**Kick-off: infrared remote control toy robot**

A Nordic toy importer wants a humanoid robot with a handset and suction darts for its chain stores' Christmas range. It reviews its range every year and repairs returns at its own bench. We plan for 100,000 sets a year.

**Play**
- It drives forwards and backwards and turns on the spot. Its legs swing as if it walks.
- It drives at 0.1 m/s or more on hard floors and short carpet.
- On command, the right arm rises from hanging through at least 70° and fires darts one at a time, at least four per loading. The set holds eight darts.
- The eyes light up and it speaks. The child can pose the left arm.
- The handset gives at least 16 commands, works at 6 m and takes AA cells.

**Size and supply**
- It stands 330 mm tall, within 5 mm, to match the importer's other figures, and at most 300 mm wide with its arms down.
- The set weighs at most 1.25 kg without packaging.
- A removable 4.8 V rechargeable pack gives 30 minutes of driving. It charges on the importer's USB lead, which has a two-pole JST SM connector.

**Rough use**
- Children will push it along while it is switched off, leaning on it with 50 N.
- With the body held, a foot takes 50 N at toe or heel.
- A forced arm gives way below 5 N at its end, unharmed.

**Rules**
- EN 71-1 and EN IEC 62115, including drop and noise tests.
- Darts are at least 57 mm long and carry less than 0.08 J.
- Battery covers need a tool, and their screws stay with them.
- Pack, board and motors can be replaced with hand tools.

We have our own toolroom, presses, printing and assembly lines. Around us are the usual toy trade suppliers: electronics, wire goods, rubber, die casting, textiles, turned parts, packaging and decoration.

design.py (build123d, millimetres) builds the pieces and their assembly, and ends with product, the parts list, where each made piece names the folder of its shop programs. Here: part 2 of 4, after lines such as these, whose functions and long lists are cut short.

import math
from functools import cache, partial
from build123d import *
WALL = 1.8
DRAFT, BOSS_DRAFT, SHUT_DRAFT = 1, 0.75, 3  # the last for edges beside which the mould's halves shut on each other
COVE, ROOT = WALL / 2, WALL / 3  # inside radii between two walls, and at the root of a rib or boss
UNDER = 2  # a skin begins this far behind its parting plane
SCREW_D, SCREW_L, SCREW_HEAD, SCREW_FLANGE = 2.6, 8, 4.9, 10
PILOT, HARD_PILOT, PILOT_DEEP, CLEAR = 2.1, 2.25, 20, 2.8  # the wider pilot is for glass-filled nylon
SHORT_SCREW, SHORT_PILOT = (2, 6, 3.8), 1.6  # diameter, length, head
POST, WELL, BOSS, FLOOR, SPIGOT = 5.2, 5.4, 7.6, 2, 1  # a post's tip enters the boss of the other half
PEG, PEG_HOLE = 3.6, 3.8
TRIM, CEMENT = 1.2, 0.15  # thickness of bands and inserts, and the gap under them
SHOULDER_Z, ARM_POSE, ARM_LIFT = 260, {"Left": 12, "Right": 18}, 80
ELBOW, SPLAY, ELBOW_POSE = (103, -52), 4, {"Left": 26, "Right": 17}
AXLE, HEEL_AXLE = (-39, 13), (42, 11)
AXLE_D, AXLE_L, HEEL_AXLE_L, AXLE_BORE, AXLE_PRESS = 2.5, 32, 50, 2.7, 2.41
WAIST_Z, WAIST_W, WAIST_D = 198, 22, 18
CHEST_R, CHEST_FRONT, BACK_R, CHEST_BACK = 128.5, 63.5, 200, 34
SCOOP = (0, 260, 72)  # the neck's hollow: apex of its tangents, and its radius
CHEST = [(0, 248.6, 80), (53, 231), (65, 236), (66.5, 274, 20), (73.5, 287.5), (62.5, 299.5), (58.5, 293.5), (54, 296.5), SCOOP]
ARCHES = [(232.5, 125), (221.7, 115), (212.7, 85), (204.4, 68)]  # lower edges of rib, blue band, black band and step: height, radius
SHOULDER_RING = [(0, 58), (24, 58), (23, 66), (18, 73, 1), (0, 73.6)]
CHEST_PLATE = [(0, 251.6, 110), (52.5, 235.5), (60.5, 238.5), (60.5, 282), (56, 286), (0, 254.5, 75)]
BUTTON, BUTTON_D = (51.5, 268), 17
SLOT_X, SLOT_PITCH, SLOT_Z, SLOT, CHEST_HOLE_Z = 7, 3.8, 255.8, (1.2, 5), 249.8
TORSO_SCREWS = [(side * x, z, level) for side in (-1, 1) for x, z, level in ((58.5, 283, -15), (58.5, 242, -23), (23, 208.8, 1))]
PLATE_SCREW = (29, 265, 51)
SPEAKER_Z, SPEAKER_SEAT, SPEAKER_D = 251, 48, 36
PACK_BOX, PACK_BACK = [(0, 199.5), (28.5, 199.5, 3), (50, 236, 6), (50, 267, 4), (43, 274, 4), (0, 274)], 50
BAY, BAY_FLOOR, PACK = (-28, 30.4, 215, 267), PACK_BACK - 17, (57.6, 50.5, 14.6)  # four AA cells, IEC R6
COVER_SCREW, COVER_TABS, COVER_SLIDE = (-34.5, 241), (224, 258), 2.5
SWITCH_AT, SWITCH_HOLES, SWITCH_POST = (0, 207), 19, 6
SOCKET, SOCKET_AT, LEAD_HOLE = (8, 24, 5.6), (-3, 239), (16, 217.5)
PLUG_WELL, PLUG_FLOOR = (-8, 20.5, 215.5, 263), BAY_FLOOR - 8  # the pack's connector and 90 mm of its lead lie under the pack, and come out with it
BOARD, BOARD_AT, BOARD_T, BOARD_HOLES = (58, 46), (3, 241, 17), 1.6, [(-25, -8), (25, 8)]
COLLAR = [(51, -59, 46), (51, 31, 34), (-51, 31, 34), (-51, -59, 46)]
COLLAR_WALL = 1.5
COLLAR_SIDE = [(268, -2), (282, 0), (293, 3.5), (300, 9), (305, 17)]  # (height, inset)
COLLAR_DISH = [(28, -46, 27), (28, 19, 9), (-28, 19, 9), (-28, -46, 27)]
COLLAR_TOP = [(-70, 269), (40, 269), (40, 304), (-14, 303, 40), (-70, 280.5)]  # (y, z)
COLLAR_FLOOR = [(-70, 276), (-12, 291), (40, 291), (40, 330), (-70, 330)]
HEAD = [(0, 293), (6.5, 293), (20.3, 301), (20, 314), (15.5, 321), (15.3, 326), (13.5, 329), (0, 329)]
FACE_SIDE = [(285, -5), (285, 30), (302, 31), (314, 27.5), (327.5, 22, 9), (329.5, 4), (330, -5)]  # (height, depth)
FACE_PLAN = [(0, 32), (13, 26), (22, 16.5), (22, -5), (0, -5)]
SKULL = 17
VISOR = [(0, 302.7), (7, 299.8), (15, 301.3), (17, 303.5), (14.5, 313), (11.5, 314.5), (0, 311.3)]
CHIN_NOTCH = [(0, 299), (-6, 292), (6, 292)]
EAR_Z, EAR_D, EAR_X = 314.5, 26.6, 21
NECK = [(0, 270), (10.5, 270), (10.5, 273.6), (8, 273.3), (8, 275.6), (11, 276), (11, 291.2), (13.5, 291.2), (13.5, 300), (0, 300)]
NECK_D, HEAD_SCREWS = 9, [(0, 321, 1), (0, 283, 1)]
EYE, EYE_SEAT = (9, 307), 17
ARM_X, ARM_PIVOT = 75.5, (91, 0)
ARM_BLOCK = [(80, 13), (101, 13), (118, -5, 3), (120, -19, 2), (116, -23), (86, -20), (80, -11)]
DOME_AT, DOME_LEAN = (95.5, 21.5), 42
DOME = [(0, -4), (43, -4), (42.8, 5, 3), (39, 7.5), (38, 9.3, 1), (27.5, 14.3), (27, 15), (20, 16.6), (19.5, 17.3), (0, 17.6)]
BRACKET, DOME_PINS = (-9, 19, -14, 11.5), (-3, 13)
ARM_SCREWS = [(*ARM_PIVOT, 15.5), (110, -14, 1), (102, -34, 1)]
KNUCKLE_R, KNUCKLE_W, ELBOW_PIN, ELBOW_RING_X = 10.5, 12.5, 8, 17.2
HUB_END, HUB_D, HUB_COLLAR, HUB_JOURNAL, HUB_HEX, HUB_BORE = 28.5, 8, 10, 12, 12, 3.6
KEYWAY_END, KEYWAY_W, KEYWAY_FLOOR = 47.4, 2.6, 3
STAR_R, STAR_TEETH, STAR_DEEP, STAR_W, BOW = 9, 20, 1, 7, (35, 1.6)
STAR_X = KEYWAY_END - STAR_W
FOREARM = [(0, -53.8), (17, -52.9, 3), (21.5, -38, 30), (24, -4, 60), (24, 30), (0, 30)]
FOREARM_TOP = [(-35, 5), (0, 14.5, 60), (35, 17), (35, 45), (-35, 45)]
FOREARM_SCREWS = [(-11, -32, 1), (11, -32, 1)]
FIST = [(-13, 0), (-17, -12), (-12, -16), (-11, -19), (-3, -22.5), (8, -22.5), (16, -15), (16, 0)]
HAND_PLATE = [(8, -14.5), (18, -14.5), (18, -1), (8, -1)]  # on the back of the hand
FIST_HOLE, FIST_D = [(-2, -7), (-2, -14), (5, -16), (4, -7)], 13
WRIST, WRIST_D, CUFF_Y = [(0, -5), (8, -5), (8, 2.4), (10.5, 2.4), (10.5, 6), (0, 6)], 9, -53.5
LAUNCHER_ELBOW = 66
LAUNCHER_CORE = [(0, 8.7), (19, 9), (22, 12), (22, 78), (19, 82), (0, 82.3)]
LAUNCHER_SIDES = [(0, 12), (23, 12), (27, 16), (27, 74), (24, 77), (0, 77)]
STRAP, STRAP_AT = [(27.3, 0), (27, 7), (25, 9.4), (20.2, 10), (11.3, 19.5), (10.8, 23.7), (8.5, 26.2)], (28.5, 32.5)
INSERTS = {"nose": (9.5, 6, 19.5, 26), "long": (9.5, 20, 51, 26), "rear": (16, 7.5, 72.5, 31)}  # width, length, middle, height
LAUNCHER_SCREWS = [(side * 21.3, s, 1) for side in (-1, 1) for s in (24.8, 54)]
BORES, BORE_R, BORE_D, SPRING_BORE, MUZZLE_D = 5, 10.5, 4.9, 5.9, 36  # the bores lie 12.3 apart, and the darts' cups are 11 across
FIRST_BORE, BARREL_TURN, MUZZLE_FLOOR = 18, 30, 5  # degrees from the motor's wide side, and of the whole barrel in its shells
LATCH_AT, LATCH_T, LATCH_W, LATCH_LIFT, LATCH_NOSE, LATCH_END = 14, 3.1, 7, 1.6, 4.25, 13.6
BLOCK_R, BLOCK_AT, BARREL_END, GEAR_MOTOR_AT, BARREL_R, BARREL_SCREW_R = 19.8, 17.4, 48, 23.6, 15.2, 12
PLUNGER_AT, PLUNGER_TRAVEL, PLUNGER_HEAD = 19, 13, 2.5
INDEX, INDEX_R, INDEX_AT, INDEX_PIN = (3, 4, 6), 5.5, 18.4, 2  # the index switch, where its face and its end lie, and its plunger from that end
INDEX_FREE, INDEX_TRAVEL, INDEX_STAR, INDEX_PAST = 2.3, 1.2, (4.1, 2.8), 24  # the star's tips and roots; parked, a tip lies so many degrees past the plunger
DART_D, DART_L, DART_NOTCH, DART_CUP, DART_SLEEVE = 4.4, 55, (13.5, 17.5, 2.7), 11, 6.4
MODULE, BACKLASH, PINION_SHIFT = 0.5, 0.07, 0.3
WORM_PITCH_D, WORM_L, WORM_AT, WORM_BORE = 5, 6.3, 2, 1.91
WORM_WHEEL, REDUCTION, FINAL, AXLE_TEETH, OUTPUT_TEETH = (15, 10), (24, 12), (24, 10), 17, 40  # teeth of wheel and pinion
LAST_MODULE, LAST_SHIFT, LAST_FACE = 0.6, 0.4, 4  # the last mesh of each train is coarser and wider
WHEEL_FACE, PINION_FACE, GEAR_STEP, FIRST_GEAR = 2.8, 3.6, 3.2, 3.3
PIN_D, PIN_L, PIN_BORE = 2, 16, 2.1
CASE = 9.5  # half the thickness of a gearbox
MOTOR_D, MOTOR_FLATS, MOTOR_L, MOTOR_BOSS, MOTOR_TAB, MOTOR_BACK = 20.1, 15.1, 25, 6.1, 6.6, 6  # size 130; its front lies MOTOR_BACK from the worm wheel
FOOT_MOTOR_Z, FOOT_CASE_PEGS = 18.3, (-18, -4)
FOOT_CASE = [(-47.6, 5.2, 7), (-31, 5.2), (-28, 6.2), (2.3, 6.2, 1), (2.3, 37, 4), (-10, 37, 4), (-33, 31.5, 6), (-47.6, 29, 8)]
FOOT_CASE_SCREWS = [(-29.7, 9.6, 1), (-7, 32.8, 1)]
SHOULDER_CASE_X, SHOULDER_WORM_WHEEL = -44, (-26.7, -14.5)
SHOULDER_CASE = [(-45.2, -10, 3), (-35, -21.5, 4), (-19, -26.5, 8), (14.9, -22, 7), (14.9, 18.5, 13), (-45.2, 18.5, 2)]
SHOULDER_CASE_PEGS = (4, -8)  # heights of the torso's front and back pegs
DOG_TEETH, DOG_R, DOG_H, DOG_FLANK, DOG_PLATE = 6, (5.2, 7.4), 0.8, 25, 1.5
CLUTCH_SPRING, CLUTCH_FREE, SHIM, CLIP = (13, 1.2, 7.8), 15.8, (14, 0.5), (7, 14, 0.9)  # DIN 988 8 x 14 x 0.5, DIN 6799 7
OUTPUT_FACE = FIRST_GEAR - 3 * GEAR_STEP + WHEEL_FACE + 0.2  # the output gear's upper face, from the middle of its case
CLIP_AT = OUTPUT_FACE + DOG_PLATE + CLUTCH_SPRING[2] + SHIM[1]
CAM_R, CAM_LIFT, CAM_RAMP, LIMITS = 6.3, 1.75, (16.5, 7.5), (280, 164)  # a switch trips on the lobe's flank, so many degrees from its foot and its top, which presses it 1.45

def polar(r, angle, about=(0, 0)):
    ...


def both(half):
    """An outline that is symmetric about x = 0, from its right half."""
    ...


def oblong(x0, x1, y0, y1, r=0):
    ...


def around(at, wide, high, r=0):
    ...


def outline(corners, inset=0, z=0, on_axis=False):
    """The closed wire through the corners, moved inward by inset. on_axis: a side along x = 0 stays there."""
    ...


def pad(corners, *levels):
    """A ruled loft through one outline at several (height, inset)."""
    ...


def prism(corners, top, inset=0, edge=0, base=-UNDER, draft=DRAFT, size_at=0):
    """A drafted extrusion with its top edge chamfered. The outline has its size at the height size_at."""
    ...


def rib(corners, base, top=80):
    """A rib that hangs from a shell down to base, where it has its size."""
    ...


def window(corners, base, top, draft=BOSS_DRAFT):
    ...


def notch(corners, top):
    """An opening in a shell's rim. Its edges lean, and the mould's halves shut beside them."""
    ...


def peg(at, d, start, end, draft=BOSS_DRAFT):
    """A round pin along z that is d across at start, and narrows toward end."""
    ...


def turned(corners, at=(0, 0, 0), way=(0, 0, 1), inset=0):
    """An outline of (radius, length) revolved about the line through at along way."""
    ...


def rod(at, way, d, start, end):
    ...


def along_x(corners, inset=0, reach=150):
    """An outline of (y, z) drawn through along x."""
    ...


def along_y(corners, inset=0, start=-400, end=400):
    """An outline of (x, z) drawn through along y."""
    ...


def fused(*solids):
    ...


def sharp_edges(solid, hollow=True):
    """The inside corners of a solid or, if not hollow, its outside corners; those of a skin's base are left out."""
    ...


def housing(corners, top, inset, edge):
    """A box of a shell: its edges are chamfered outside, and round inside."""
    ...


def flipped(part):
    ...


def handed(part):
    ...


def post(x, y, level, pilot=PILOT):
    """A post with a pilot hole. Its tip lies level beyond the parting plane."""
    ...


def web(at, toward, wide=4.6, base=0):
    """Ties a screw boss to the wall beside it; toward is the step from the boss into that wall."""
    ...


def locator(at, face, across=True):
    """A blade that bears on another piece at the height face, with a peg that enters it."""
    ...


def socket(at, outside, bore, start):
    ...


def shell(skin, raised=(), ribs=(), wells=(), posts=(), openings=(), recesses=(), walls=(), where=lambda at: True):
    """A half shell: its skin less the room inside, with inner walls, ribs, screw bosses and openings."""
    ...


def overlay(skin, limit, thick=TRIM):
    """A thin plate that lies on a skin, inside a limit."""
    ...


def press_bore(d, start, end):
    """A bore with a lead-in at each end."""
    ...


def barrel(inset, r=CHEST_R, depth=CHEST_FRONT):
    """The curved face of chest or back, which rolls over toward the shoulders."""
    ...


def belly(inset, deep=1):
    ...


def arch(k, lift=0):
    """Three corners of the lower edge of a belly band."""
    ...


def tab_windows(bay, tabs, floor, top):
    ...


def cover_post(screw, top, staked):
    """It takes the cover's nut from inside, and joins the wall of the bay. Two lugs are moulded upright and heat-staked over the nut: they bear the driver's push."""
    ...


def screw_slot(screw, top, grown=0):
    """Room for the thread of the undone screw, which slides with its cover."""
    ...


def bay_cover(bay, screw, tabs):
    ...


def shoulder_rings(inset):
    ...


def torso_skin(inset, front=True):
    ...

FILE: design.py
def torso_openings(front=True):
    shared = [*(rod((0, SHOULDER_Z, 0), (side, 0, 0), HUB_JOURNAL + 0.3, 68, 80) for side in (-1, 1)),
              rod((0, SHOULDER_Z, 0), (1, 0, 0), HUB_D + 0.3, STAR_X - 4, STAR_X + 2),
              notch(oblong(-NECK[3][0] - 0.15, NECK[3][0] + 0.15, 268, 278), NECK_D + 0.15),
              notch(oblong(-8, 8, WAIST_Z - 7, WAIST_Z - 1), 8)]
    if front:
        sound = [window(oblong(x0, x1, z0, SLOT_Z + 3.2, 1), 57, 65, SHUT_DRAFT) for x0, x1, z0 in ((-12.5, 12.5, 248.5), (20.5, 27.5, 253), (-27.5, -20.5, 253))]
        return [*shared, *sound]
    return [*shared, *tab_windows(BAY, COVER_TABS, BAY_FLOOR, PACK_BACK), window(around(LEAD_HOLE, 4, 2.6), PLUG_FLOOR - 3, PLUG_FLOOR + 1), window(around(SWITCH_AT, 9, 4), PACK_BACK - 4, PACK_BACK + 2)]


def band_holes():
    return [peg(at, PEG_HOLE + 0.6, 15, 60) for k in range(3) for at in band_pegs(k)]


def plate_screws():
    x, z, level = PLATE_SCREW
    return [(side * x, z, level) for side in (-1, 1)]


def plate_sockets():
    """Sockets for the chest plate's posts; their screws go in from inside."""
    return [turned([(0, -FLOOR - 1), (CLEAR / 2, -FLOOR - 1), (CLEAR / 2, 0), (WELL / 2, 0), (WELL / 2 + 0.2, 20), (0, 20)], at) for at in plate_screws()]


def waist_flanges():
    return [prism(oblong(side * (WAIST_W - 1), side * (WAIST_W + 3), WAIST_Z - 4.4, WAIST_Z - 2.2), WAIST_D - 1) for side in (-1, 1)]


def ring_ribs():
    """Fine ribs on the shoulder rings."""
    return [ring & prism(oblong(side * 65, side * 72, z - 0.6, z + 0.6), 30) for side, ring in zip((-1, 1), shoulder_rings(-0.5)) for z in range(SHOULDER_Z - 15, SHOULDER_Z + 16, 6)]


def left_bearing():
    return rib(oblong(STAR_X - 1.8, STAR_X - 0.4, SHOULDER_Z - 8, SHOULDER_Z + 8), 0)


def make_torso_front():
    step = belly(-1) & prism([*arch(3), *arch(2)[::-1]], 70) & prism(oblong(-70, 70, WAIST_Z + 0.4, 230), 70)
    seat = turned([(SPEAKER_D / 2 + 0.15, -2), (SPEAKER_D / 2 + 1.3, -2), (SPEAKER_D / 2 + 1.5, 20), (SPEAKER_D / 2 - 1.2, 20), (SPEAKER_D / 2 - 1.4, 0), (SPEAKER_D / 2 + 0.1, 0)], (0, SPEAKER_Z, SPEAKER_SEAT))
    ribs = [*(peg(at, BOSS, at[2] - FLOOR, 80, -BOSS_DRAFT) for at in plate_screws()),
            *locator((SHOULDER_CASE_X, SHOULDER_Z + SHOULDER_CASE_PEGS[0]), 0.1 - SHOULDER_CASE[0][0])]
    return shell(torso_skin, [step, *waist_flanges(), *ring_ribs()], ribs, (), TORSO_SCREWS, torso_openings(), [*band_holes(), *plate_sockets()], [left_bearing(), seat], lambda at: at.Y > SPEAKER_Z)


def make_torso_back(staked=True):
    bow_x, (length, thick) = STAR_X + STAR_W / 2, BOW
    bow_seat = rib(around((bow_x, SHOULDER_Z), STAR_W + 2.8, length + 2.8), STAR_R + 0.6) - prism(around((bow_x, SHOULDER_Z), STAR_W + 0.2, length - 2), 60, draft=BOSS_DRAFT, size_at=STAR_R)
    bow_ledge = prism(around((bow_x, SHOULDER_Z), STAR_W + 0.4, length + 0.4), STAR_R + 0.5 + thick, base=STAR_R)
    switch_seat = [post(SWITCH_AT[0] + side * SWITCH_HOLES / 2, SWITCH_AT[1], SWITCH_POST + WALL - PACK_BACK, SHORT_PILOT) for side in (-1, 1)]
    board_posts = [post(BOARD_AT[0] + x, BOARD_AT[1] + y, -BOARD_AT[2]) & peg((BOARD_AT[0] + x, BOARD_AT[1] + y), 9, 0, BAY_FLOOR - 1, 0) for x, y in BOARD_HOLES]
    webs = [web(at, (math.copysign(8, at[0]), 0), 4.2, 0.3) if at[2] < 0 else web(at, (0, 5.6), base=BAY_FLOOR - WALL + 0.2) for at in TORSO_SCREWS]
    cam_keeper = rib(oblong(0.25 - HUB_END, 1.45 - HUB_END, SHOULDER_Z - 4.5, SHOULDER_Z + 4.5), HUB_BORE / 2 + 0.6)
    ribs = [left_bearing(), cam_keeper, *switch_seat, *webs, *board_posts, cover_post(COVER_SCREW, PACK_BACK, staked),
            *locator((SHOULDER_CASE_X, SHOULDER_Z + SHOULDER_CASE_PEGS[1]), SHOULDER_CASE[3][0] + 0.1)]
    return flipped(shell(partial(torso_skin, front=False), [*waist_flanges(), *ring_ribs()], ribs, TORSO_SCREWS, (), torso_openings(False), [bow_ledge, screw_slot(COVER_SCREW, PACK_BACK)], [bow_seat]))


def make_battery_cover():
    return flipped(bay_cover(BAY, COVER_SCREW, COVER_TABS))


def chest_plate_limit():
    return prism(both(CHEST_PLATE), 75, base=25, size_at=60)


def chest_depth(x):
    return math.sqrt(CHEST_R**2 - x * x) + CHEST_FRONT - CHEST_R


def chest_buttons(corners):
    x, z = BUTTON
    return [turned(corners, (side * x, z, chest_depth(x)), (side * x, 0, chest_depth(x) - CHEST_FRONT + CHEST_R)) for side in (-1, 1)]


def button_hollows(grown=0):
    return chest_buttons([(0, -7), (11.3 + grown, -7), (5.2 + grown, 1.4 + grown), (0, 1.4 + grown)])


def make_chest_plate():
    with BuildPart() as plate:
        add(barrel(-1.6) & chest_plate_limit())
        add([button & chest_plate_limit() for button in chest_buttons([(0, -6), (BUTTON_D / 2 + 4.5, -6), (6.2, 3.8, 0.8), (4.5, 3.8), (3.4, 2.8), (1.5, 2.8), (1, 3.3), (0, 3.3)])])
        add([barrel(-CEMENT), *button_hollows()], mode=Mode.SUBTRACT)
        add([post(x, z, -level) & barrel(-1) for x, z, level in plate_screws()])
        add(prism(around((0, 258), 5, 24), 70, base=55, draft=-DRAFT, size_at=65) - barrel(-1.1), mode=Mode.SUBTRACT)  # the channel between the two panels
        add([window(around((side * (SLOT_X + k * SLOT_PITCH), SLOT_Z), *SLOT), 59, 67) for side in (-1, 1) for k in range(6)], mode=Mode.SUBTRACT)
        add(peg((0, CHEST_HOLE_Z), 2.6, 60, 70, 0), mode=Mode.SUBTRACT)
    return plate.part


def band_pegs(k):
    x = (22, 18, 0)[k]
    z = ((ARCHES[k][0] + ARCHES[k + 1][0]) / 2 - x * x / 2 / ARCHES[k][1]) if k < 2 else ARCHES[3][0] - 2.6
    return [(-x, z), (x, z)] if x else [(0, z)]


def belly_band_limit(k):
    """The blue band (0), the black band (1) or the plate over the belt (2), seen from the front."""
    if k < 2:
        corners = [*arch(k + 1, 0.1), *arch(k, -0.1)[::-1]]
        return prism(corners, 70, base=0.05, draft=(-BOSS_DRAFT, BOSS_DRAFT)[k]) & prism(oblong(-70, 70, WAIST_Z + 1.5, 240), 70)
    return prism([*arch(3, -0.1), (0, 150)], 70, base=8, draft=0) & prism(oblong(-24, 24, WAIST_Z + 0.7, 240), 70, draft=0)


def belly_band(k):
    with BuildPart() as band:
        add(overlay(belly, belly_band_limit(k), (1.7, TRIM, 1)[k]))
        add([(peg(at, PEG - 0.2, 50, 15) & belly(-0.6)) - belly(1.4) for at in band_pegs(k)])
    return band.part


def make_upper_belly_band():
    return belly_band(0)


def make_lower_belly_band():
    return belly_band(1)


def make_waist_plate():
    return belly_band(2)


# ---------------------------------------------------------------- collar and head


def collar_skin(inset):
    dome = Solid.make_loft([outline(COLLAR, lean + inset * (1 + lean / 18), z) for z, lean in COLLAR_SIDE])
    dish = prism(COLLAR_DISH, 320, -inset, base=270, draft=-4, size_at=292) & along_x(COLLAR_FLOOR, -inset)
    return (dome & along_x(COLLAR_TOP, inset)) - dish


def collar_seat():
    """The torso's hollow, on which the collar lies."""
    rim = SCOOP[1] + 60 * (CHEST[7][1] - SCOOP[1]) / CHEST[7][0]
    return along_y([(-60, 250), (60, 250), (60, rim), SCOOP, (-60, rim)], -0.1)


def neck_hole():
    return window(around((0, 0), 2 * NECK[5][0] + 0.4, 2 * NECK_D + 0.4), 285, 295)


def make_collar():
    with BuildPart() as collar:
        add(collar_skin(0))
        fillet(sharp_edges(collar.part), COLLAR_WALL / 2)
        room = collar_skin(COLLAR_WALL)
        room = room.fillet(COLLAR_WALL / 2, sharp_edges(room, hollow=False))
        add([room.fillet(1.5 * COLLAR_WALL, sharp_edges(room)), collar_seat(), neck_hole()], mode=Mode.SUBTRACT)
    return collar.part


def face(inset):
    return along_x(FACE_SIDE, inset) & along_y(both(FACE_PLAN), inset)


def head_skin(inset, front=True):
    skull = face(inset) & prism(both(HEAD), 40, inset) if front else prism(both(HEAD), SKULL, inset, 3)
    disc = [(EAR_D / 2, EAR_X - 0.2), (EAR_D / 2 + 0.2, EAR_X - 3.4), (7, EAR_X - 3.9)] if not inset else [(7 - inset, EAR_X - inset)]
    half = [(0, EAR_X + 0.5 - inset), *disc]
    ears = turned([*half, *((r, -x) for r, x in reversed(half))], (0, EAR_Z, 0), (1, 0, 0))
    return fused(skull, ears, prism(oblong(-NECK[3][0], NECK[3][0], NECK[0][1], 300), NECK_D, inset))


def head_openings():
    return [rod((0, EAR_Z, 0), (1, 0, 0), PEG_HOLE, -25, 25), notch(oblong(-5.5, 5.5, 267, 274), 6)]


def visor_window():
    return prism(both(VISOR), 40, -0.1, base=10, draft=BOSS_DRAFT, size_at=26)


def neck_flanges():
    return [prism([(side * x, y) for x, y in corners], NECK_D - 0.05) for side in (-1, 1)
            for corners in ([(7, 270.1), (10.5, 270.1), *NECK[2:4], (7, 273.3)], [(7, 275.6), *NECK[4:6], (11, 278), (7, 278)], [(7, 291.2), NECK[7], (13.5, 294), (7, 294)])]


def make_head_front():
    chin = prism(CHIN_NOTCH, 40, base=20, draft=-3, size_at=30) - face(0.8)
    return shell(head_skin, neck_flanges(), (), (), HEAD_SCREWS, head_openings(), [visor_window(), chin])


def make_head_back():
    return flipped(shell(partial(head_skin, front=False), neck_flanges(), (), HEAD_SCREWS, (), head_openings()))


def visor_limit():
    return prism(both(VISOR), 40, base=10, draft=BOSS_DRAFT, size_at=26)


def visor_tabs():
    """They lie behind brow and cheeks."""
    return prism(oblong(-11, 11, 298, 316), 40, base=10)


def make_visor():
    with BuildPart() as visor:
        add(face(0.6) & visor_limit())
        add(face(WALL + CEMENT) & visor_tabs())
        add(face(WALL + 1.3), mode=Mode.SUBTRACT)
        holders = [socket((side * EYE[0], EYE[1]), 5.3, 3.15, EYE_SEAT) for side in (-1, 1)]
        pocket = prism(around((0, EYE[1] - 2), 5.2, 11.2), 40, draft=BOSS_DRAFT, size_at=EYE_SEAT + 5)  # it is open below, for the receiver's leads
        holders.append(rib(around((0, EYE[1] + 1), 7.4, 7.4), EYE_SEAT + 2) - pocket)
        add([holder & face(WALL + 0.7) for holder in holders])
    return visor.part


def make_ear_cap():
    r = EAR_D / 2 - 1
    with BuildPart() as cap:
        add(turned([(0, -1.5), (PEG / 2, -1.5), (PEG / 2, 2), (r - 4, 2), (r - 1.6, 0), (r, 0), (r - 0.2, 1.2), (r - 3, 4.4), (r - 4.2, 4.4), (r - 4.8, 3.5), (0, 3.5)]))
        add([prism(around((0, y), 11, 1.2), 4.1, base=3.3) for y in (-2, 2)])
    return cap.part


# ---------------------------------------------------------------- upper arms: drawn as the left one, y up the arm, z forward

AT_ELBOW = Pos(*ELBOW) * Rot(0, 0, SPLAY)
AT_DOME = Pos(*DOME_AT) * Rot(0, 0, -DOME_LEAN)


def hexagon(start, end, play=0):
    """The hub's neck along x, with two corners on the parting plane."""
    return Pos((start + end) / 2, 0) * along_x([polar(HUB_HEX / 2 + play, 60 * k) for k in range(6)], reach=(end - start) / 2)


def upper_arm_skin(inset):
    knuckle = [(0, -KNUCKLE_W - 0.1), (KNUCKLE_R, -KNUCKLE_W + 0.1, 1), (KNUCKLE_R, KNUCKLE_W - 0.1, 1), (0, KNUCKLE_W + 0.1)]
    return fused(prism(oblong(ARM_X, 85, -13.5, 20, 2), 16, inset, 3), prism(ARM_BLOCK, 15, inset, 3), AT_DOME * housing(oblong(*BRACKET), 18, inset, 1),
                 turned([(0, -UNDER), (10.3, -UNDER), (10, 20.5, 1), (0, 20.5)], (*ARM_PIVOT, 0), inset=inset),
                 AT_ELBOW * prism(oblong(0.3 - KNUCKLE_W, KNUCKLE_W - 0.3, 0, 38), KNUCKLE_R - 0.3, inset, 2), AT_ELBOW * turned(knuckle, way=(1, 0, 0), inset=inset))


def upper_arm_openings():
    return [hexagon(ARM_X - 2, ARM_X + 3, 0.1), *(AT_DOME * rod((x, 0, 0), (0, 1, 0), PEG_HOLE, BRACKET[3] - 3, BRACKET[3] + 1) for x in DOME_PINS),
            AT_ELBOW * notch(oblong(-4, 4, -KNUCKLE_R - 2, -4), 6), AT_ELBOW * rod((0, 0, 0), (1, 0, 0), ELBOW_PIN - 3.6, -22, 22)]


def upper_arm_raised(front):
    r, x = ELBOW_PIN / 2, ELBOW_RING_X  # the friction ring lies between two beads
    pin = [(0, KNUCKLE_W - 1), (r, KNUCKLE_W - 1), (r, x - 2), (r + 0.5, x - 1.2), (r, x - 0.7), (r, x + 0.7), (r + 0.5, x + 1.2), (r - 0.3, x + 2), (0, x + 2.1)]
    raised = [AT_ELBOW * turned(pin, way=(side, 0, 0)) for side in (-1, 1)]
    raised += [AT_DOME * prism(around((x, 2), 1.4, 14), 18.9, base=17) for x in (-5, 2, 9, 16)]  # ribs on the dome's bracket
    if front:
        raised += [prism([(78.7, 16), (80.5, 16), (82, -10), (78.7, -10)], 17.2, base=12, edge=0.5), prism([(90, -8), (98, -8), (99.5, -20), (90.5, -20)], 17, base=12, edge=0.6),
                   prism([(105, -1), (110, 0), (115, -6), (113, -9), (106, -8)], 16.2, base=12, edge=0.5),
                   *(AT_ELBOW * prism(around((-5, y), 9, 1.6), KNUCKLE_R + 0.7, base=8.8) for y in (24, 27, 30))]
    return raised


@cache
def upper_arm_half(front):
    grooves = [turned([(4.6, 20), (6, 20), (6.2, 21), (4.4, 21)], (*ARM_PIVOT, 0))]
    if front:
        grooves += [prism(around((94.6, -14.5), 3, 7), 18, base=16.2, draft=-3, size_at=17), peg(polar(8, 280, ARM_PIVOT), 2, 21, 19.9, 10),
                    *(Pos(*ARM_PIVOT) * Rot(0, 0, angle) * prism(oblong(5.5, 11, -0.4, 0.4), 21, base=20.1, draft=-10, size_at=20.1) for angle in (70, 190, 310))]
    return shell(upper_arm_skin, upper_arm_raised(front), (), ARM_SCREWS * front, ARM_SCREWS * (not front), upper_arm_openings(), grooves)


def make_left_upper_arm_front():
    return upper_arm_half(True)


def make_left_upper_arm_back():
    return flipped(upper_arm_half(False))


def make_right_upper_arm_front():
    return handed(upper_arm_half(True))


def make_right_upper_arm_back():
    return handed(flipped(upper_arm_half(False)))


def dome_skin(inset):
    return turned(DOME, inset=inset)


def make_shoulder_dome():
    ribs = [part for x in DOME_PINS for part in locator((x, 0), BRACKET[3] + 0.05, across=False)]
    ribs.append(socket((sum(DOME_PINS) / 2, 0), 26, 23.6, BRACKET[3] + 0.05))  # it is cemented on the bracket, and takes the knock of a fall
    rings = [turned([(r - 0.4, 17.1), (r + 0.4, 17.1), (r + 0.6, 18), (r - 0.6, 18)]) for r in (10, 14.5)]
    return shell(dome_skin, (), ribs, recesses=rings)


def make_shoulder_hub():
    """Along x, as on the left arm. It is hollow for the launcher's wires. On the right, the clutch is stacked on it between its collar and a clip."""
    ring, wall = SHOULDER_RING[-1][1], ARM_X + WALL
    collar, clip = LAST_FACE - OUTPUT_FACE - SHOULDER_CASE_X, -CLIP_AT - SHOULDER_CASE_X
    groove = [(HUB_D / 2, clip - CLIP[2]), (CLIP[0] / 2, clip - CLIP[2]), (CLIP[0] / 2, clip + 0.05), (HUB_D / 2, clip + 0.05)]
    steps = [(0, HUB_END), (HUB_D / 2 - 0.4, HUB_END), (HUB_D / 2, HUB_END + 0.4), *groove, (HUB_D / 2, collar), (HUB_COLLAR / 2, collar), (HUB_COLLAR / 2, ring - 4.2), (8, ring - 4.15), (8, ring - 2.3), (HUB_JOURNAL / 2, ring - 2.25),
             (HUB_JOURNAL / 2, ring + 0.05), (8, ring + 0.1), (8, ARM_X - 0.15), (4.5, ARM_X - 0.1), (4.5, wall + 0.25), (9, wall + 0.3), (9, wall + 2.2), (0, wall + 2.3)]
    with BuildPart() as hub:
        add([turned(steps, way=(1, 0, 0)), hexagon(ARM_X - 0.5, wall + 0.6)])
        with Locations(*((HUB_END - 1, 0, side * (KEYWAY_FLOOR + 2)) for side in (-1, 1))):
            Box(KEYWAY_END - HUB_END + 1, KEYWAY_W, 4, align=(Align.MIN, Align.CENTER, Align.CENTER), mode=Mode.SUBTRACT)
        add(hub_bore(), mode=Mode.SUBTRACT)
    return hub.part


def hub_bore():
    return turned([(0, HUB_END - 1), (HUB_BORE / 2 + 0.2, HUB_END - 1), (HUB_BORE / 2 - 0.05, 55), (HUB_BORE / 2 + 0.8, 56), (HUB_BORE / 2 + 1.05, 81), (0, 81)], way=(1, 0, 0))


def keyed_bore(start, end):
    """A bore that slides on the hub, with two keys toward y."""
    keys = [prism(around((0, side * (KEYWAY_FLOOR + 1.1)), KEYWAY_W - 0.2, 2), end + 1, base=start - 1, draft=0) for side in (-1, 1)]
    return peg((0, 0), HUB_D + 0.2, start, end, 0).cut(*keys)


def make_star_wheel():
    star = [polar(STAR_R - STAR_DEEP * (k % 2 == 0), 180 + ARM_POSE["Left"] + 180 * k / STAR_TEETH) for k in range(2 * STAR_TEETH)]
    with BuildPart() as wheel:  # it lies between the keyways' ends and the torso's bearing rib
        add(prism(star, STAR_W, base=0, draft=0))
        add([keyed_bore(-1, STAR_W + 1), turned([(5.4, 1.8), (6.8, 1.8), (6.9, STAR_W + 1), (5.3, STAR_W + 1)])], mode=Mode.SUBTRACT)
    return wheel.part


def make_detent_spring():
    length, thick = BOW
    with BuildPart() as bow:  # its nose is drawn 0.35 into the star wheel, which clicks on at 0.1 N m
        add(prism(both([(0, -2, 0.6), (2, 0), (length / 2, 0), (length / 2, thick), (0, thick)]), STAR_W, base=0, draft=BOSS_DRAFT))
    return bow.part


# ---------------------------------------------------------------- left forearm and fist


def elbow_ribs(y):
    return [rib(oblong(side * x, side * (x + 1.5), y - 8, y + 8), 0) for side in (-1, 1) for x in (KNUCKLE_W + 0.4, ELBOW_RING_X - 0.75)]


def elbow_bores(y):
    """A plain bearing, and a seat that squeezes the friction ring by a fifth."""
    steps = [(0, KNUCKLE_W - 1), (ELBOW_PIN / 2 + 0.12, KNUCKLE_W - 1), (ELBOW_PIN / 2 + 0.12, ELBOW_RING_X - 1.4), (ELBOW_PIN / 2 + 1.2, ELBOW_RING_X - 1.35), (ELBOW_PIN / 2 + 1.2, ELBOW_RING_X + 1.4), (0, ELBOW_RING_X + 1.5)]
    return [turned(steps, (0, y, 0), (side, 0, 0)) for side in (-1, 1)]


def forearm_skin(inset):
    return turned(FOREARM, way=(0, 1, 0), inset=inset)


def forearm_openings():
    return [notch(FOREARM_TOP, 25), notch(oblong(-WRIST[1][0] - 0.15, WRIST[1][0] + 0.15, CUFF_Y - 2, CUFF_Y + 4), WRIST_D + 0.15), *elbow_bores(0)]


def make_forearm_front():
    return shell(forearm_skin, (), elbow_ribs(0), (), FOREARM_SCREWS, forearm_openings())


def make_forearm_back():
    stop = rib(oblong(-6, 6, 9.5, 10.8), KNUCKLE_R - 0.25)  # the straight arm bears on it
    return flipped(shell(forearm_skin, (), [stop, *elbow_ribs(0)], FOREARM_SCREWS, (), forearm_openings()))


def fist_skin(inset):
    fingers = pad(FIST, (-UNDER, inset), (FIST_D / 2 - 0.5, inset + 0.15), (FIST_D / 2, inset + 0.8), (FIST_D - 1 - inset, inset + 0.9), (FIST_D - inset, inset + 1.5))
    return fused(fingers, prism(HAND_PLATE, FIST_D - 2, inset, 1), prism(oblong(-WRIST[1][0], WRIST[1][0], WRIST[0][1], WRIST[-1][1]), WRIST_D, inset))


def fist_hole():
    return prism(FIST_HOLE, 20, draft=-2)


@cache
def make_fist_front():
    flanges = [prism(oblong(side * 7, side * WRIST[3][0], WRIST[3][1], WRIST[4][1] - 0.1), WRIST_D - 0.05) for side in (-1, 1)]
    knuckles = [turned([(0, 11.5), (3, 11.5), (2.8, FIST_D + 1), (1.6, FIST_D + 1), (1.4, FIST_D + 0.4), (0, FIST_D + 0.4)], (-8.5, -4.5, 0)),
                *(prism(corners, FIST_D + 0.9, base=FIST_D - 0.5, size_at=FIST_D, edge=0.5) for corners in (
                    [(-10.5, -9), (-14, -12), (-10, -14.5), (-4, -13), (-4, -8.5)], [(-9.5, -16), (-9, -18), (-2.5, -20.8), (6.5, -20.8), (7.5, -19.5), (4.5, -17.5), (-3, -15.3)],
                    [(6.5, -16), (9.5, -18.5), (14, -14.2), (14, -2.5), (8.5, -2.5), (5.7, -7)], [(-4.5, -2.5), (-3.5, -5.7), (4.5, -5.7), (7, -2.5)]))]
    return shell(fist_skin, [*flanges, *knuckles], [prism(FIST_HOLE, 20, -1.4, base=0, draft=-2)], recesses=[fist_hole()])


def make_fist_back():
    return flipped(make_fist_front())


# ---------------------------------------------------------------- launcher shells: y from the muzzle


def strap_outline():
    quarter = [*((x, -z) for x, z in reversed(STRAP[1:])), *STRAP]
    return both(quarter)

def launcher_skin(inset, top=True):
    knob = [(0, -31), (5.5, -30.7, 1), (7.5, -26), (7.5, 26), (5.5, 30.7, 1), (0, 31)]
    with BuildPart() as skin:
        add(turned(LAUNCHER_CORE, way=(0, 1, 0), inset=inset))
        add([prism(both(LAUNCHER_SIDES), 9.3, inset, 2), prism(oblong(-11.3, 11.3, 12, 72), INSERTS["long"][3], inset, 2.5), turned(knob, (0, LAUNCHER_ELBOW, 0), (1, 0, 0), inset)])
        add([prism(oblong(-18.6, 18.6, 52, 72), 20.5, inset, 3), prism(oblong(-17.6, 17.6, 37, 60), 17.5, inset, 2.5)])
        add(prism(oblong(-18, 18, 63, 82.6, (WALL + COVE) * (inset == WALL)), INSERTS["rear"][3] if top else 27.5, inset, 4))
        add(prism(oblong(-40, 40, *STRAP_AT), 40, -inset, draft=-BOSS_DRAFT, base=-30) - along_y(strap_outline(), inset + TRIM + CEMENT), mode=Mode.SUBTRACT)
    return skin.part


def barrel_ribs():
    return [rib(oblong(-26, 26, y0, y1), 0) for y0, y1 in ((10.4, LATCH_AT - 2), (PLUNGER_AT + 0.4, PLUNGER_AT + 1.7))]


def launcher_openings(top=True):
    windows = [window(around((0, y), wide + 0.2, long + 0.2), high - 4, high + 1) for wide, long, y, high in INSERTS.values()]
    windows.append(prism(around((0, INSERTS["nose"][2]), 13.6, 5.4), INSERTS["nose"][3] - WALL, base=10))  # room for the nose insert's flange
    return [rod((0, 0, 0), (0, 1, 0), MUZZLE_D + 0.3, 5, PLUNGER_AT + 3), notch(oblong(-KNUCKLE_W - 1, KNUCKLE_W + 1, 78, 90), 25 if top else 13), *elbow_bores(LAUNCHER_ELBOW),
            *(rod((0, LAUNCHER_ELBOW, 0), (side, 0, 0), 3, 27, 33) for side in (-1, 1)), *windows * top]


def launcher_raised():
    """Louvres on each side of the nose, and a pad on each side rib."""
    core = turned(LAUNCHER_CORE, way=(0, 1, 0), inset=-0.9)
    pads = [prism(oblong(side * 26, side * 28, 17, 26, 0.9), 5, edge=0.5) for side in (-1, 1)]
    return [*pads, *(core & prism(oblong(side * 12.5, side * 19, y, y + 1.5), 30, base=5, size_at=15) for side in (-1, 1) for y in (13.5, 16.5, 19.5, 22.5, 25.5))]


def make_launcher_top():
    return shell(launcher_skin, launcher_raised(), elbow_ribs(LAUNCHER_ELBOW), (), LAUNCHER_SCREWS, launcher_openings(), walls=barrel_ribs())


def make_launcher_bottom():
    webs = [*(web(at, (math.copysign(6, at[0]), 0)) for at in LAUNCHER_SCREWS), *(web(at, (0, -4.6)) for at in LAUNCHER_SCREWS[::2])]
    bearings, ring_seats = (elbow_ribs(LAUNCHER_ELBOW)[k::2] for k in (0, 1))
    return flipped(shell(partial(launcher_skin, top=False), launcher_raised(), [*webs, *ring_seats], LAUNCHER_SCREWS, (), launcher_openings(False),
                         walls=[*barrel_ribs(), *bearings], where=lambda at: at.Y < STRAP_AT[0] or abs(at.X) < KNUCKLE_W + 0.4))


def make_launcher_band():
    wide = STRAP_AT[1] - STRAP_AT[0] - 0.1
    with BuildPart() as band:
        add(prism(strap_outline(), wide, base=0))
        add(prism(strap_outline(), wide + 1 + TRIM, TRIM, draft=-DRAFT), mode=Mode.SUBTRACT)
        split(bisect_by=Plane.XZ.offset(0.05))
    return band.part


def launcher_insert(name):
    wide, long, _, _ = INSERTS[name]
    with BuildPart() as insert:  # its flange lies under the shell's wall
        add([prism(around((0, 0), wide, long), WALL + 0.1, base=0), prism(around((0, 0), wide + 3, long + 0.2), 0, base=-TRIM)])
    return insert.part


def make_nose_insert():
    return launcher_insert("nose")


def make_long_insert():
    return launcher_insert("long")


def make_rear_insert():
    return launcher_insert("rear")


# ---------------------------------------------------------------- the launcher's works: z from the muzzle

BORE_ANGLES = [FIRST_BORE + 360 * k / BORES for k in range(BORES)]
BETWEEN = [angle + 180 / BORES for angle in BORE_ANGLES]
CORED = [*BETWEEN[:3], BETWEEN[4]]  # the index switch lies at the fourth
MUZZLE_PEGS = [polar(MUZZLE_D / 2 - 0.3, angle) for angle in BETWEEN[:3:2]]
RETAINER_SCREWS = [polar(BARREL_SCREW_R, angle) for angle in BETWEEN[::2]]


def make_muzzle():
    r, flange, floor = MUZZLE_D / 2, LATCH_AT - 1.6, MUZZLE_FLOOR
    with BuildPart() as muzzle:
        add(turned([(0, floor), (r - 4, floor), (r - 3.7, 0), (r - 1.2, 0, 1), (r - 0.9, 4), (r - 0.15, 4.5), (r, flange), (BLOCK_R, flange), (BLOCK_R, LATCH_AT), (r - 1.7, LATCH_AT), (r - 1.9, floor + 1.7), (0, floor + 1.7)]))
        for angle in BORE_ANGLES:  # a collar round each bore, with a web to the rim
            add(turned([(0, 1), (3.3, 1), (3.6, floor + 0.5), (3.5, LATCH_AT), (0, LATCH_AT)], (*polar(BORE_R, angle), 0)))
            add(Rot(0, 0, angle) * rib(oblong(BORE_R, r - 3, -2, 2), 1, floor + 0.5))
        add(peg((0, 0), 6.6, floor + 1, LATCH_AT))  # it keeps the cam on its shaft
        add([peg(at, 2.4, LATCH_AT, LATCH_AT + 2.5) for at in MUZZLE_PEGS])
        add([peg((0, 0), 4.2, LATCH_AT + 1, 0), *(peg(polar(BORE_R, angle), BORE_D + 0.2, LATCH_AT + 1, 0) for angle in BORE_ANGLES)], mode=Mode.SUBTRACT)
    return muzzle.part


def latch_outline(travel=0):
    """Along x from the launcher's axis."""
    half = [(LATCH_NOSE - 0.35, 0, 0.8), (7.5, LATCH_W / 2), (LATCH_END + travel, LATCH_W / 2)]
    return [*half, *((x, -y) for x, y in reversed(half[1:]))]


def barrel_hollows(grown=0):
    """They core the block between its bores."""
    return [peg(polar(BORE_R + 1, angle), 4.1 + 2 * grown, LATCH_AT - 1, BARREL_END - SCREW_L - 2.5 + grown) for angle in CORED]


def make_barrel_block():
    floor = PLUNGER_AT
    lugs = Rot(0, 0, -BARREL_TURN) * prism(around((0, 0), 48, 12.6, 1), floor, base=BLOCK_AT, draft=0)  # they key the block in the shells' side ribs
    pocket = lambda corners, base: prism(corners, BARREL_END + 1, base=base, draft=-0.6, size_at=GEAR_MOTOR_AT)
    (x, y), switch_x, switch_y = (6.05, 5.05), INDEX[0] / 2 + 0.1, -INDEX_R - INDEX[1] - 0.1  # half the N20 gear motor; the index switch's side and back
    with BuildPart() as block:
        add([peg((0, 0), 2 * BLOCK_R, floor, LATCH_AT), lugs])
        add(peg((0, 0), 2 * BARREL_R, floor - 0.5, BARREL_END))
        for angle in BORE_ANGLES:  # a latch's pocket, its spring's pocket, and the bore for a dart and its spring
            turn = Rot(0, 0, angle)
            add([turn * prism(latch_outline(LATCH_LIFT + 0.05), BLOCK_AT - 0.15, -0.15, base=LATCH_AT - 1, draft=BOSS_DRAFT, size_at=BLOCK_AT),
                 turn * prism(oblong(LATCH_END, BLOCK_R - 1.2, -1.7, 1.7), BLOCK_AT, base=LATCH_AT - 1, draft=BOSS_DRAFT, size_at=BLOCK_AT)], mode=Mode.SUBTRACT)
            add(turned([(0, BLOCK_AT - 1), (BORE_D / 2 - 0.05, BLOCK_AT - 1), (BORE_D / 2 + 0.02, floor), (SPRING_BORE / 2 - 0.1, floor), (SPRING_BORE / 2 + 0.18, BARREL_END + 1), (0, BARREL_END + 1)], (*polar(BORE_R, angle), 0)), mode=Mode.SUBTRACT)
        add([peg(polar(BARREL_R - 2, angle), 4, LATCH_AT - 1, BLOCK_AT, 1) for angle in BETWEEN], mode=Mode.SUBTRACT)
        add(peg((0, 0), 2 * (LATCH_NOSE + LATCH_LIFT) + 0.6, LATCH_AT - 1, BLOCK_AT), mode=Mode.SUBTRACT)
        add(peg((0, 0), 2 * INDEX_STAR[0] + 1, GEAR_MOTOR_AT + 1, LATCH_AT), mode=Mode.SUBTRACT)
        openings = [corners for side in (-1, 1) for corners in (oblong(side * 3.9, side * x, 2 - BORE_R, 0), oblong(0, side * BORE_R, 1.6, y))]  # into the four nearest bores, where a wall would be too thin
        for corners in (oblong(-x, x, -y, y), oblong(-switch_x, switch_x, switch_y, 0), *openings):
            add(pocket(corners, GEAR_MOTOR_AT), mode=Mode.SUBTRACT)
        for corners in (oblong(-switch_x, switch_x, switch_y, 0.1 - INDEX_R), oblong(-0.9, 0.9, 1.8 - BARREL_R, -3)):  # the index switch; its plunger and leads
            add(pocket(corners, INDEX_AT), mode=Mode.SUBTRACT)
        add([*barrel_hollows(), *(peg(at, 2.6, LATCH_AT - 1, BLOCK_AT) for at in MUZZLE_PEGS)], mode=Mode.SUBTRACT)
        add([peg(polar(BARREL_SCREW_R, angle), PILOT, BARREL_END + 1, BARREL_END - SCREW_L - 1) for angle in CORED], mode=Mode.SUBTRACT)
    return block.part


def make_retainer():
    stop = PLUNGER_AT + PLUNGER_TRAVEL + PLUNGER_HEAD + 4 - BARREL_END
    with BuildPart() as plate:
        add(peg((0, 0), 2 * BARREL_R, 0, WALL))
        add([turned([(0, stop), (1.5, stop), (1.8, stop + 0.5), (1.9, 0.5), (0, 0.5)], (*polar(BORE_R, angle), 0)) for angle in BORE_ANGLES])  # they guide the springs and stop the plungers
        add([prism(around((0, side * 3.8), 5, 1.4), 0.5, base=GEAR_MOTOR_AT + 24.05 - BARREL_END, draft=0) for side in (-1, 1)])  # they bear on the motor
        add(rib(around((0, -INDEX_R - INDEX[1] / 2), 1.8, 2.8), INDEX_AT + INDEX[2] + 0.05 - BARREL_END, 0.5))  # it bears on the index switch
        add([*(peg(at, CLEAR, -1, 3, 0) for at in RETAINER_SCREWS), prism(around((0, 0), 10.4, 5.6, 1), 3, draft=0),
             prism(oblong(-1.5, 1.5, -BARREL_R - 1, -INDEX_R - INDEX[1] - 0.2, 0.5), 3, draft=0)], mode=Mode.SUBTRACT)
    return plate.part


def make_latch():
    eye = BORE_R + DART_NOTCH[2] / 2 - BORE_D / 2 - 0.05
    with BuildPart() as latch:  # the eye's outer rim drops 0.8 into the dart's notch, and is lifted 0.75 clear of it; the cone in front lets the dart push it aside
        add(prism(latch_outline(), LATCH_T, base=0, draft=0))
        with BuildSketch():
            with Locations((eye - 0.2, 0)):
                SlotCenterToCenter(0.4, BORE_D + 0.2)
        extrude(amount=LATCH_T, mode=Mode.SUBTRACT)
        add(turned([(0, -0.1), (BORE_D / 2 + 0.2, -0.1), (1.4, 1.8), (0, 1.8)], (BORE_R, 0, 0)), mode=Mode.SUBTRACT)
    return latch.part


def make_plunger():
    with BuildPart() as plunger:
        add(turned([(0, 0), (2.75, 0), (2.75, PLUNGER_HEAD), (2, PLUNGER_HEAD), (1.9, PLUNGER_HEAD + 4), (0.9, PLUNGER_HEAD + 4), (0.8, 1.6), (0, 1.6)]))
    return plunger.part


def make_release_cam():
    """One lobe, which lifts no latch within 8 degrees of midway between two, and a star that lets the index switch open 5 degrees before each such place."""
    base, nose, (tip, root), end = 3.2, 1.3, INDEX_STAR, GEAR_MOTOR_AT - LATCH_AT - 1.3
    star = [polar(r, INDEX_PAST + 360 * k / BORES + turn) for k in range(BORES) for r, turn in ((tip, -4), (tip, 4), (root, 180 / BORES))]
    reach = LATCH_NOSE + LATCH_LIFT - 0.05 - nose
    side = math.degrees(math.acos((base - nose) / reach))
    with BuildPart() as cam:
        with BuildSketch():
            with BuildLine():
                ThreePointArc(polar(base, side), (-base, 0), polar(base, -side))
                ThreePointArc(polar(nose, side, (reach, 0)), (reach + nose, 0), polar(nose, -side, (reach, 0)))
                Line(polar(base, side), polar(nose, side, (reach, 0)))
                Line(polar(base, -side), polar(nose, -side, (reach, 0)))
            make_face()
        extrude(amount=LATCH_T - 0.2)
        add(prism(star, end, base=LATCH_T - 0.2, draft=0))
        add(peg((0, 0), 3.15, -1, 9, 0) - prism(oblong(-2, 2, 1.07, 2), 9, draft=0), mode=Mode.SUBTRACT)  # it slides on a D shaft 3, 2.5 over the flat
    return cam.part


def coil(outer, wire, length):
    with BuildPart() as spring:
        Cylinder(outer / 2, length, align=(Align.CENTER, Align.CENTER, Align.MIN))
        Cylinder(outer / 2 - wire, 3 * length, mode=Mode.SUBTRACT)
    return spring.part


DART_SPRING = (5.4, 0.5, BARREL_END - PLUNGER_AT - PLUNGER_HEAD)  # outside, wire, fitted length
LATCH_SPRING = (3, 0.25, BLOCK_R - 1.2 - LATCH_END)


def make_dart_spring():
    return coil(*DART_SPRING)


def make_latch_spring():
    return coil(*LATCH_SPRING)


def make_dart_shaft():
    r, (start, end, neck) = DART_D / 2, DART_NOTCH
    with BuildPart() as shaft:  # along x, its head at the origin
        add(turned([(0, 0), (1.2, 0), (r - 0.3, 2), (r, start - 0.1), (neck / 2, start), (neck / 2, end), (r, end + 1), (r, DART_L - 6), (1.5, DART_L - 5.5), (1.5, DART_L - 2.5), (r - 0.2, DART_L - 2), (r - 0.3, DART_L), (0, DART_L)], (-DART_L, 0, 0), (1, 0, 0)))
    return shaft.part


def make_dart_cup():
    r, sleeve = DART_CUP / 2, DART_SLEEVE / 2
    with BuildPart() as cup:  # moulded over the head of the shaft
        add(turned([(0, -9), (sleeve - 0.2, -9), (sleeve, 1), (r - 1, 3, 3), (r, 5.4), (r - 0.8, 5.4), (r - 2, 3.6, 3), (0, 2.6)], way=(1, 0, 0)))
        add(make_dart_shaft(), mode=Mode.SUBTRACT)
    return cup.part


# ---------------------------------------------------------------- gears


def toothed(teeth, start, end, shift=0, module=MODULE):
    """Involute teeth of 20 degrees with round roots, one of them on x."""
    pitch, involute = module * teeth / 2, lambda a: math.tan(a) - a
    base, root, tip = pitch * math.cos(math.radians(20)), pitch - module * (1.25 - shift), pitch + module * (1 + 0.2 * shift)
    thick = module * (math.pi / 2 + 2 * shift * math.tan(math.radians(20))) - BACKLASH
    half = lambda r: math.degrees(thick / (2 * pitch) + involute(math.radians(20)) - involute(math.acos(min(base / r, 1))))
    blend, edges = root + module / 4, []
    foot = base if base > blend + 0.05 else blend
    for k in range(teeth):
        at = lambda r, side, k=k: (*polar(r, 360 * k / teeth + side * half(r)), start)
        for side in (-1, 1):
            edges.append(Edge.make_three_point_arc(*(at(r, side) for r in (foot, (foot + tip) / 2, tip))))
            if blend < foot:
                edges.append(Edge.make_line(at(blend, side), at(foot, side)))
        edges += [Edge.make_line(at(tip, -1), at(tip, 1)), Edge.make_three_point_arc(at(blend, 1), (*polar(root, 360 * (k + 0.5) / teeth), start), at(blend, -1, k + 1))]
    return Solid.extrude(Face(Wire(edges)), (0, 0, end - start))


def make_worm():
    """One start, right-handed. Its crest lies on x at z = 0."""
    lead, tip, root = math.pi * MODULE, WORM_PITCH_D / 2 + MODULE, WORM_PITCH_D / 2 - 1.2 * MODULE
    crest = 180 * (lead / 2 - 0.04 - 2 * MODULE * math.tan(math.radians(20))) / lead
    flank = 360 * (tip - root) * math.tan(math.radians(20)) / lead
    with BuildPart() as worm:
        with BuildSketch() as section:
            with BuildLine():
                CenterArc((0, 0), tip, -crest, 2 * crest)
                CenterArc((0, 0), root, crest + flank, 360 - 2 * (crest + flank))
                for side in (-1, 1):
                    Spline([polar(tip + (root - tip) * k / 6, side * (crest + flank * k / 6)) for k in range(7)])
            make_face()
        turn = Solid.extrude_linear_with_rotation(section.face(), (0, 0, 0), (0, 0, lead / 2), 180)
        pieces = [Pos(0, 0, k * lead / 2) * Rot(0, 0, 180 * k) * turn for k in range(round(2 * WORM_L / lead))]
        length = len(pieces) * lead / 2
        flanks = [f for piece in pieces for f in piece.faces() if not f.is_planar]
        add(Solid(Shell([*flanks, pieces[0].faces().sort_by(Axis.Z)[0], pieces[-1].faces().sort_by(Axis.Z)[-1]])).fix())
        add(peg((0, 0), WORM_BORE, -1, length + 1, 0), mode=Mode.SUBTRACT)
    return worm.part


def make_worm_wheel():
    with BuildPart() as gear:
        add([toothed(WORM_WHEEL[0], -1.7, 1.7), toothed(WORM_WHEEL[1], 1.7, FIRST_GEAR + WHEEL_FACE + 0.2, PINION_SHIFT)])
        Cylinder(PIN_BORE / 2, 20, mode=Mode.SUBTRACT)
    return gear.part


def make_reduction_gear():
    with BuildPart() as gear:
        add([toothed(REDUCTION[0], 0, WHEEL_FACE), toothed(REDUCTION[1], -PINION_FACE, 0, PINION_SHIFT)])
        Cylinder(PIN_BORE / 2, 20, mode=Mode.SUBTRACT)
    return gear.part


def make_final_gear():
    with BuildPart() as gear:
        add([toothed(FINAL[0], 0, WHEEL_FACE), toothed(FINAL[1], -LAST_FACE - 0.3, 0, LAST_SHIFT, LAST_MODULE)])
        Cylinder(PIN_BORE / 2, 20, mode=Mode.SUBTRACT)
    return gear.part


def make_axle_gear():
    with BuildPart() as gear:
        add([toothed(AXLE_TEETH, 3 - LAST_FACE, 3, module=LAST_MODULE), peg((0, 0), 5, 0.5, -2.5)])
        add(press_bore(AXLE_PRESS, -2.5, 3), mode=Mode.SUBTRACT)
    return gear.part


def dog_teeth(base, way, turn=0):
    """The clutch's teeth. Their flanks are shallow, so that friction on them and on the dog's keys counts for little."""
    half, run, (inner, outer) = 90 / DOG_TEETH, DOG_H / 2 / math.tan(math.radians(DOG_FLANK)), DOG_R
    wedge = [polar(inner - 1.1, -half), polar(outer + 1.4, -half), polar(outer + 1.4, half), polar(inner - 1.1, half)]
    tooth = pad(wedge, (base, 0.02 - run), (base + way * (DOG_H - 0.05), 0.02 + run * (1 - 0.1 / DOG_H))) & peg((0, 0), 2 * outer, -5, 5, 0) - peg((0, 0), 2 * inner, -6, 6, 0)
    return [Rot(0, 0, turn + 360 * k / DOG_TEETH) * tooth for k in range(DOG_TEETH)]


def make_output_gear():
    with BuildPart() as gear:  # it is loose on the hub, bears on its shoulder, and drives it through the dog
        add(toothed(OUTPUT_TEETH, 3 - LAST_FACE, 3, module=LAST_MODULE))
        add(peg((0, 0), 2 * DOG_R[1] + 4, 3 - DOG_H, 4, -DRAFT), mode=Mode.SUBTRACT)
        add(dog_teeth(3 - DOG_H, 1))
        add(press_bore(HUB_D + 0.15, 3 - LAST_FACE, 3 - DOG_H), mode=Mode.SUBTRACT)
    return gear.part


def key_lead_in():
    return turned([(0, 0), (HUB_D / 2 + 0.5, 0), (KEYWAY_FLOOR - 0.2, 1), (0, 1)])


def make_clutch_dog():
    with BuildPart() as dog:  # nylon on acetal, greased. Under 45 N it slips at 0.26 N m with a friction of 0.15, and at 0.41 with 0.25; the teeth bear 0.5
        add([peg((0, 0), 2 * DOG_R[1] + 1.4, 0, DOG_PLATE), peg((0, 0), CLUTCH_SPRING[0] - 2 * CLUTCH_SPRING[1] - 0.2, DOG_PLATE, 6), *dog_teeth(0, -1, 180 / DOG_TEETH)])
        add([keyed_bore(-2, 7), key_lead_in()], mode=Mode.SUBTRACT)
    return dog.part


def make_clutch_spring():
    return coil(*CLUTCH_SPRING)


def make_switch_cam():
    """Its lobe is so long that a switch stays pressed however far the arm is forced beyond its range: the controller always knows the way back."""
    first, last = LIMITS[0] + ARM_LIFT, LIMITS[1] + 360  # where the switches trip, with the arm hanging
    flanks = [(CAM_R - 0.1, first - CAM_RAMP[0]), (CAM_R + CAM_LIFT, first + CAM_RAMP[1]), (CAM_R + CAM_LIFT, last - CAM_RAMP[1]), (CAM_R - 0.1, last + CAM_RAMP[0])]
    foot, top, end, heel = (polar(*corner) for corner in flanks)
    with BuildPart() as cam:
        with BuildSketch():
            with BuildLine():
                Line(foot, top)
                ThreePointArc(top, polar(CAM_R + CAM_LIFT, (first + last) / 2), end)
                Line(end, heel)
                ThreePointArc(heel, polar(CAM_R - 0.1, (first + last) / 2 + 180), foot)
            make_face()
        extrude(amount=5.2)
        add([Rot(0, 0, 90) * keyed_bore(-1, 6), key_lead_in()], mode=Mode.SUBTRACT)  # it lies between the gearbox and a rib of the torso
    return cam.part


# ---------------------------------------------------------------- gearboxes: the motor lies in the parting plane


def apart(wheel, pinion, shift=PINION_SHIFT, module=MODULE):
    return module * ((wheel + pinion) / 2 + shift)


def bearing(a, b):
    return math.degrees(math.atan2(b[1] - a[1], b[0] - a[0]))


def train(motor, heading, centres, output_teeth, output_turn):
    """The places of a motor, its worm and the gears from the worm wheel to the output, with all teeth in mesh."""
    count = len(centres) - 2
    stages = [WORM_WHEEL, *[REDUCTION] * (count - 1), FINAL]
    wheels, pinions = [*(stage[0] for stage in stages), output_teeth], [stage[1] for stage in stages]
    turns = [output_turn]
    for k in range(count, -1, -1):
        line = bearing(centres[k + 1], centres[k])
        turns.insert(0, line + 180 + (180 - (turns[0] - line) * wheels[k + 1]) / pinions[k])
    way = Vector(*polar(1, heading))
    aside = (Vector(*centres[0]) - Vector(*motor) - way * MOTOR_BACK).normalized()
    hand = round(way.cross(aside).Z)  # 1 if the wheel's teeth move along the worm as it turns left
    gap = (turns[0] + 180 / wheels[0] - bearing(tuple(aside), (0, 0))) * wheels[0] * hand
    at = Plane((*motor, 0), x_dir=aside, z_dir=way).location
    worm = at * Pos(0, 0, WORM_AT) * Rot(0, 0, -gap - 360 * (MOTOR_BACK - WORM_AT) / (math.pi * MODULE))
    heights = [0, *(FIRST_GEAR - k * GEAR_STEP for k in range(count + 1))]
    gears = [Pos(*centre, z) * Rot(0, 0, turn) for centre, z, turn in zip(centres, heights, turns)]
    return {"motor": at, "worm": worm, "gears": gears, "centres": centres, "heights": heights, "ratios": [-wheels[0] * hand, *(-w / p for w, p in zip(wheels[1:], pinions))]}


WORM_APART = (WORM_PITCH_D + MODULE * WORM_WHEEL[0]) / 2


def foot_train():
    gear = polar(apart(AXLE_TEETH, FINAL[1], LAST_SHIFT, LAST_MODULE), 88, AXLE)
    rise = FOOT_MOTOR_Z + WORM_APART - gear[1]
    wheel = (gear[0] + math.sqrt(apart(FINAL[0], WORM_WHEEL[1]) ** 2 - rise**2), gear[1] + rise)
    return train((wheel[0] + MOTOR_BACK, FOOT_MOTOR_Z), 180, [wheel, gear, AXLE], AXLE_TEETH, 0)


def shoulder_train():
    wheel, step, last = SHOULDER_WORM_WHEEL, apart(*REDUCTION), apart(OUTPUT_TEETH, FINAL[1], LAST_SHIFT, LAST_MODULE)
    first = polar(apart(REDUCTION[0], WORM_WHEEL[1]), -15, wheel)
    second = polar(step, 70, first)
    reach = math.hypot(*second)
    third = polar(last, bearing((0, 0), second) + math.degrees(math.acos((reach**2 + last**2 - step**2) / (2 * reach * last))))
    return train((wheel[0] - WORM_APART, wheel[1] + MOTOR_BACK), 270, [wheel, first, second, third, (0, 0)], OUTPUT_TEETH, 90 - ARM_POSE["Right"])


FOOT_TRAIN, SHOULDER_TRAIN = foot_train(), shoulder_train()


def case_skin(inset, corners):
    return prism(corners, CASE, inset, 0.6, draft=BOSS_DRAFT)


def in_motor_frame(layout):
    """x along the motor from its front, z the pull."""
    plane = Plane(layout["motor"])
    return Plane(plane.origin, x_dir=plane.z_dir, z_dir=(0, 0, 1)).location


def case_openings(layout, output_bore):
    at = in_motor_frame(layout)
    return [at * rod((0, 0, 0), (1, 0, 0), MOTOR_BOSS + 0.15, -MOTOR_L - 4, 2), *(at * prism(around((-MOTOR_L - 1, side * MOTOR_TAB), 5, 1.5), 1.4) for side in (-1, 1)),
            peg(layout["centres"][-1], output_bore, -1, CASE + 2, 0), *(peg(centre, PIN_D + 0.03, PIN_L / 2 + 0.1, -1, -0.6) for centre in layout["centres"][:-1])]


def case_half(corners, layout, screws, side, output_bore, raised=(), ribs=(), openings=()):
    """One tray of a gearbox, with a boss up to the face of each gear. The screws go in from the side 1."""
    heights = layout["heights"][1:-1]
    pinions = [*[PINION_FACE] * (len(heights) - 1), LAST_FACE + 0.3]
    faces = [(1.7, FIRST_GEAR + WHEEL_FACE + 0.2), *((pinion - z, z + WHEEL_FACE) for pinion, z in zip(pinions, heights))]
    bosses = [peg(centre, 4.1, max(face[side > 0] + 0.15, -1), 20, -BOSS_DRAFT) for centre, face in zip(layout["centres"], faces)]
    wall = in_motor_frame(layout) * rib(oblong(0.15, 1.4, -5, 5), 0)
    return shell(partial(case_skin, corners=corners), raised, [wall, *bosses, *ribs], screws * (side > 0), screws * (side < 0), [*case_openings(layout, output_bore), *openings])


def foot_case_half(side):
    pegs = [peg((x, FOOT_MOTOR_Z), PEG, CASE - 0.5, CASE + 2.5) for x in FOOT_CASE_PEGS]
    return case_half(FOOT_CASE, FOOT_TRAIN, FOOT_CASE_SCREWS, side, AXLE_BORE, pegs)


def make_foot_gearbox_lid():
    return foot_case_half(1)


def make_foot_gearbox_base():
    return flipped(foot_case_half(-1))
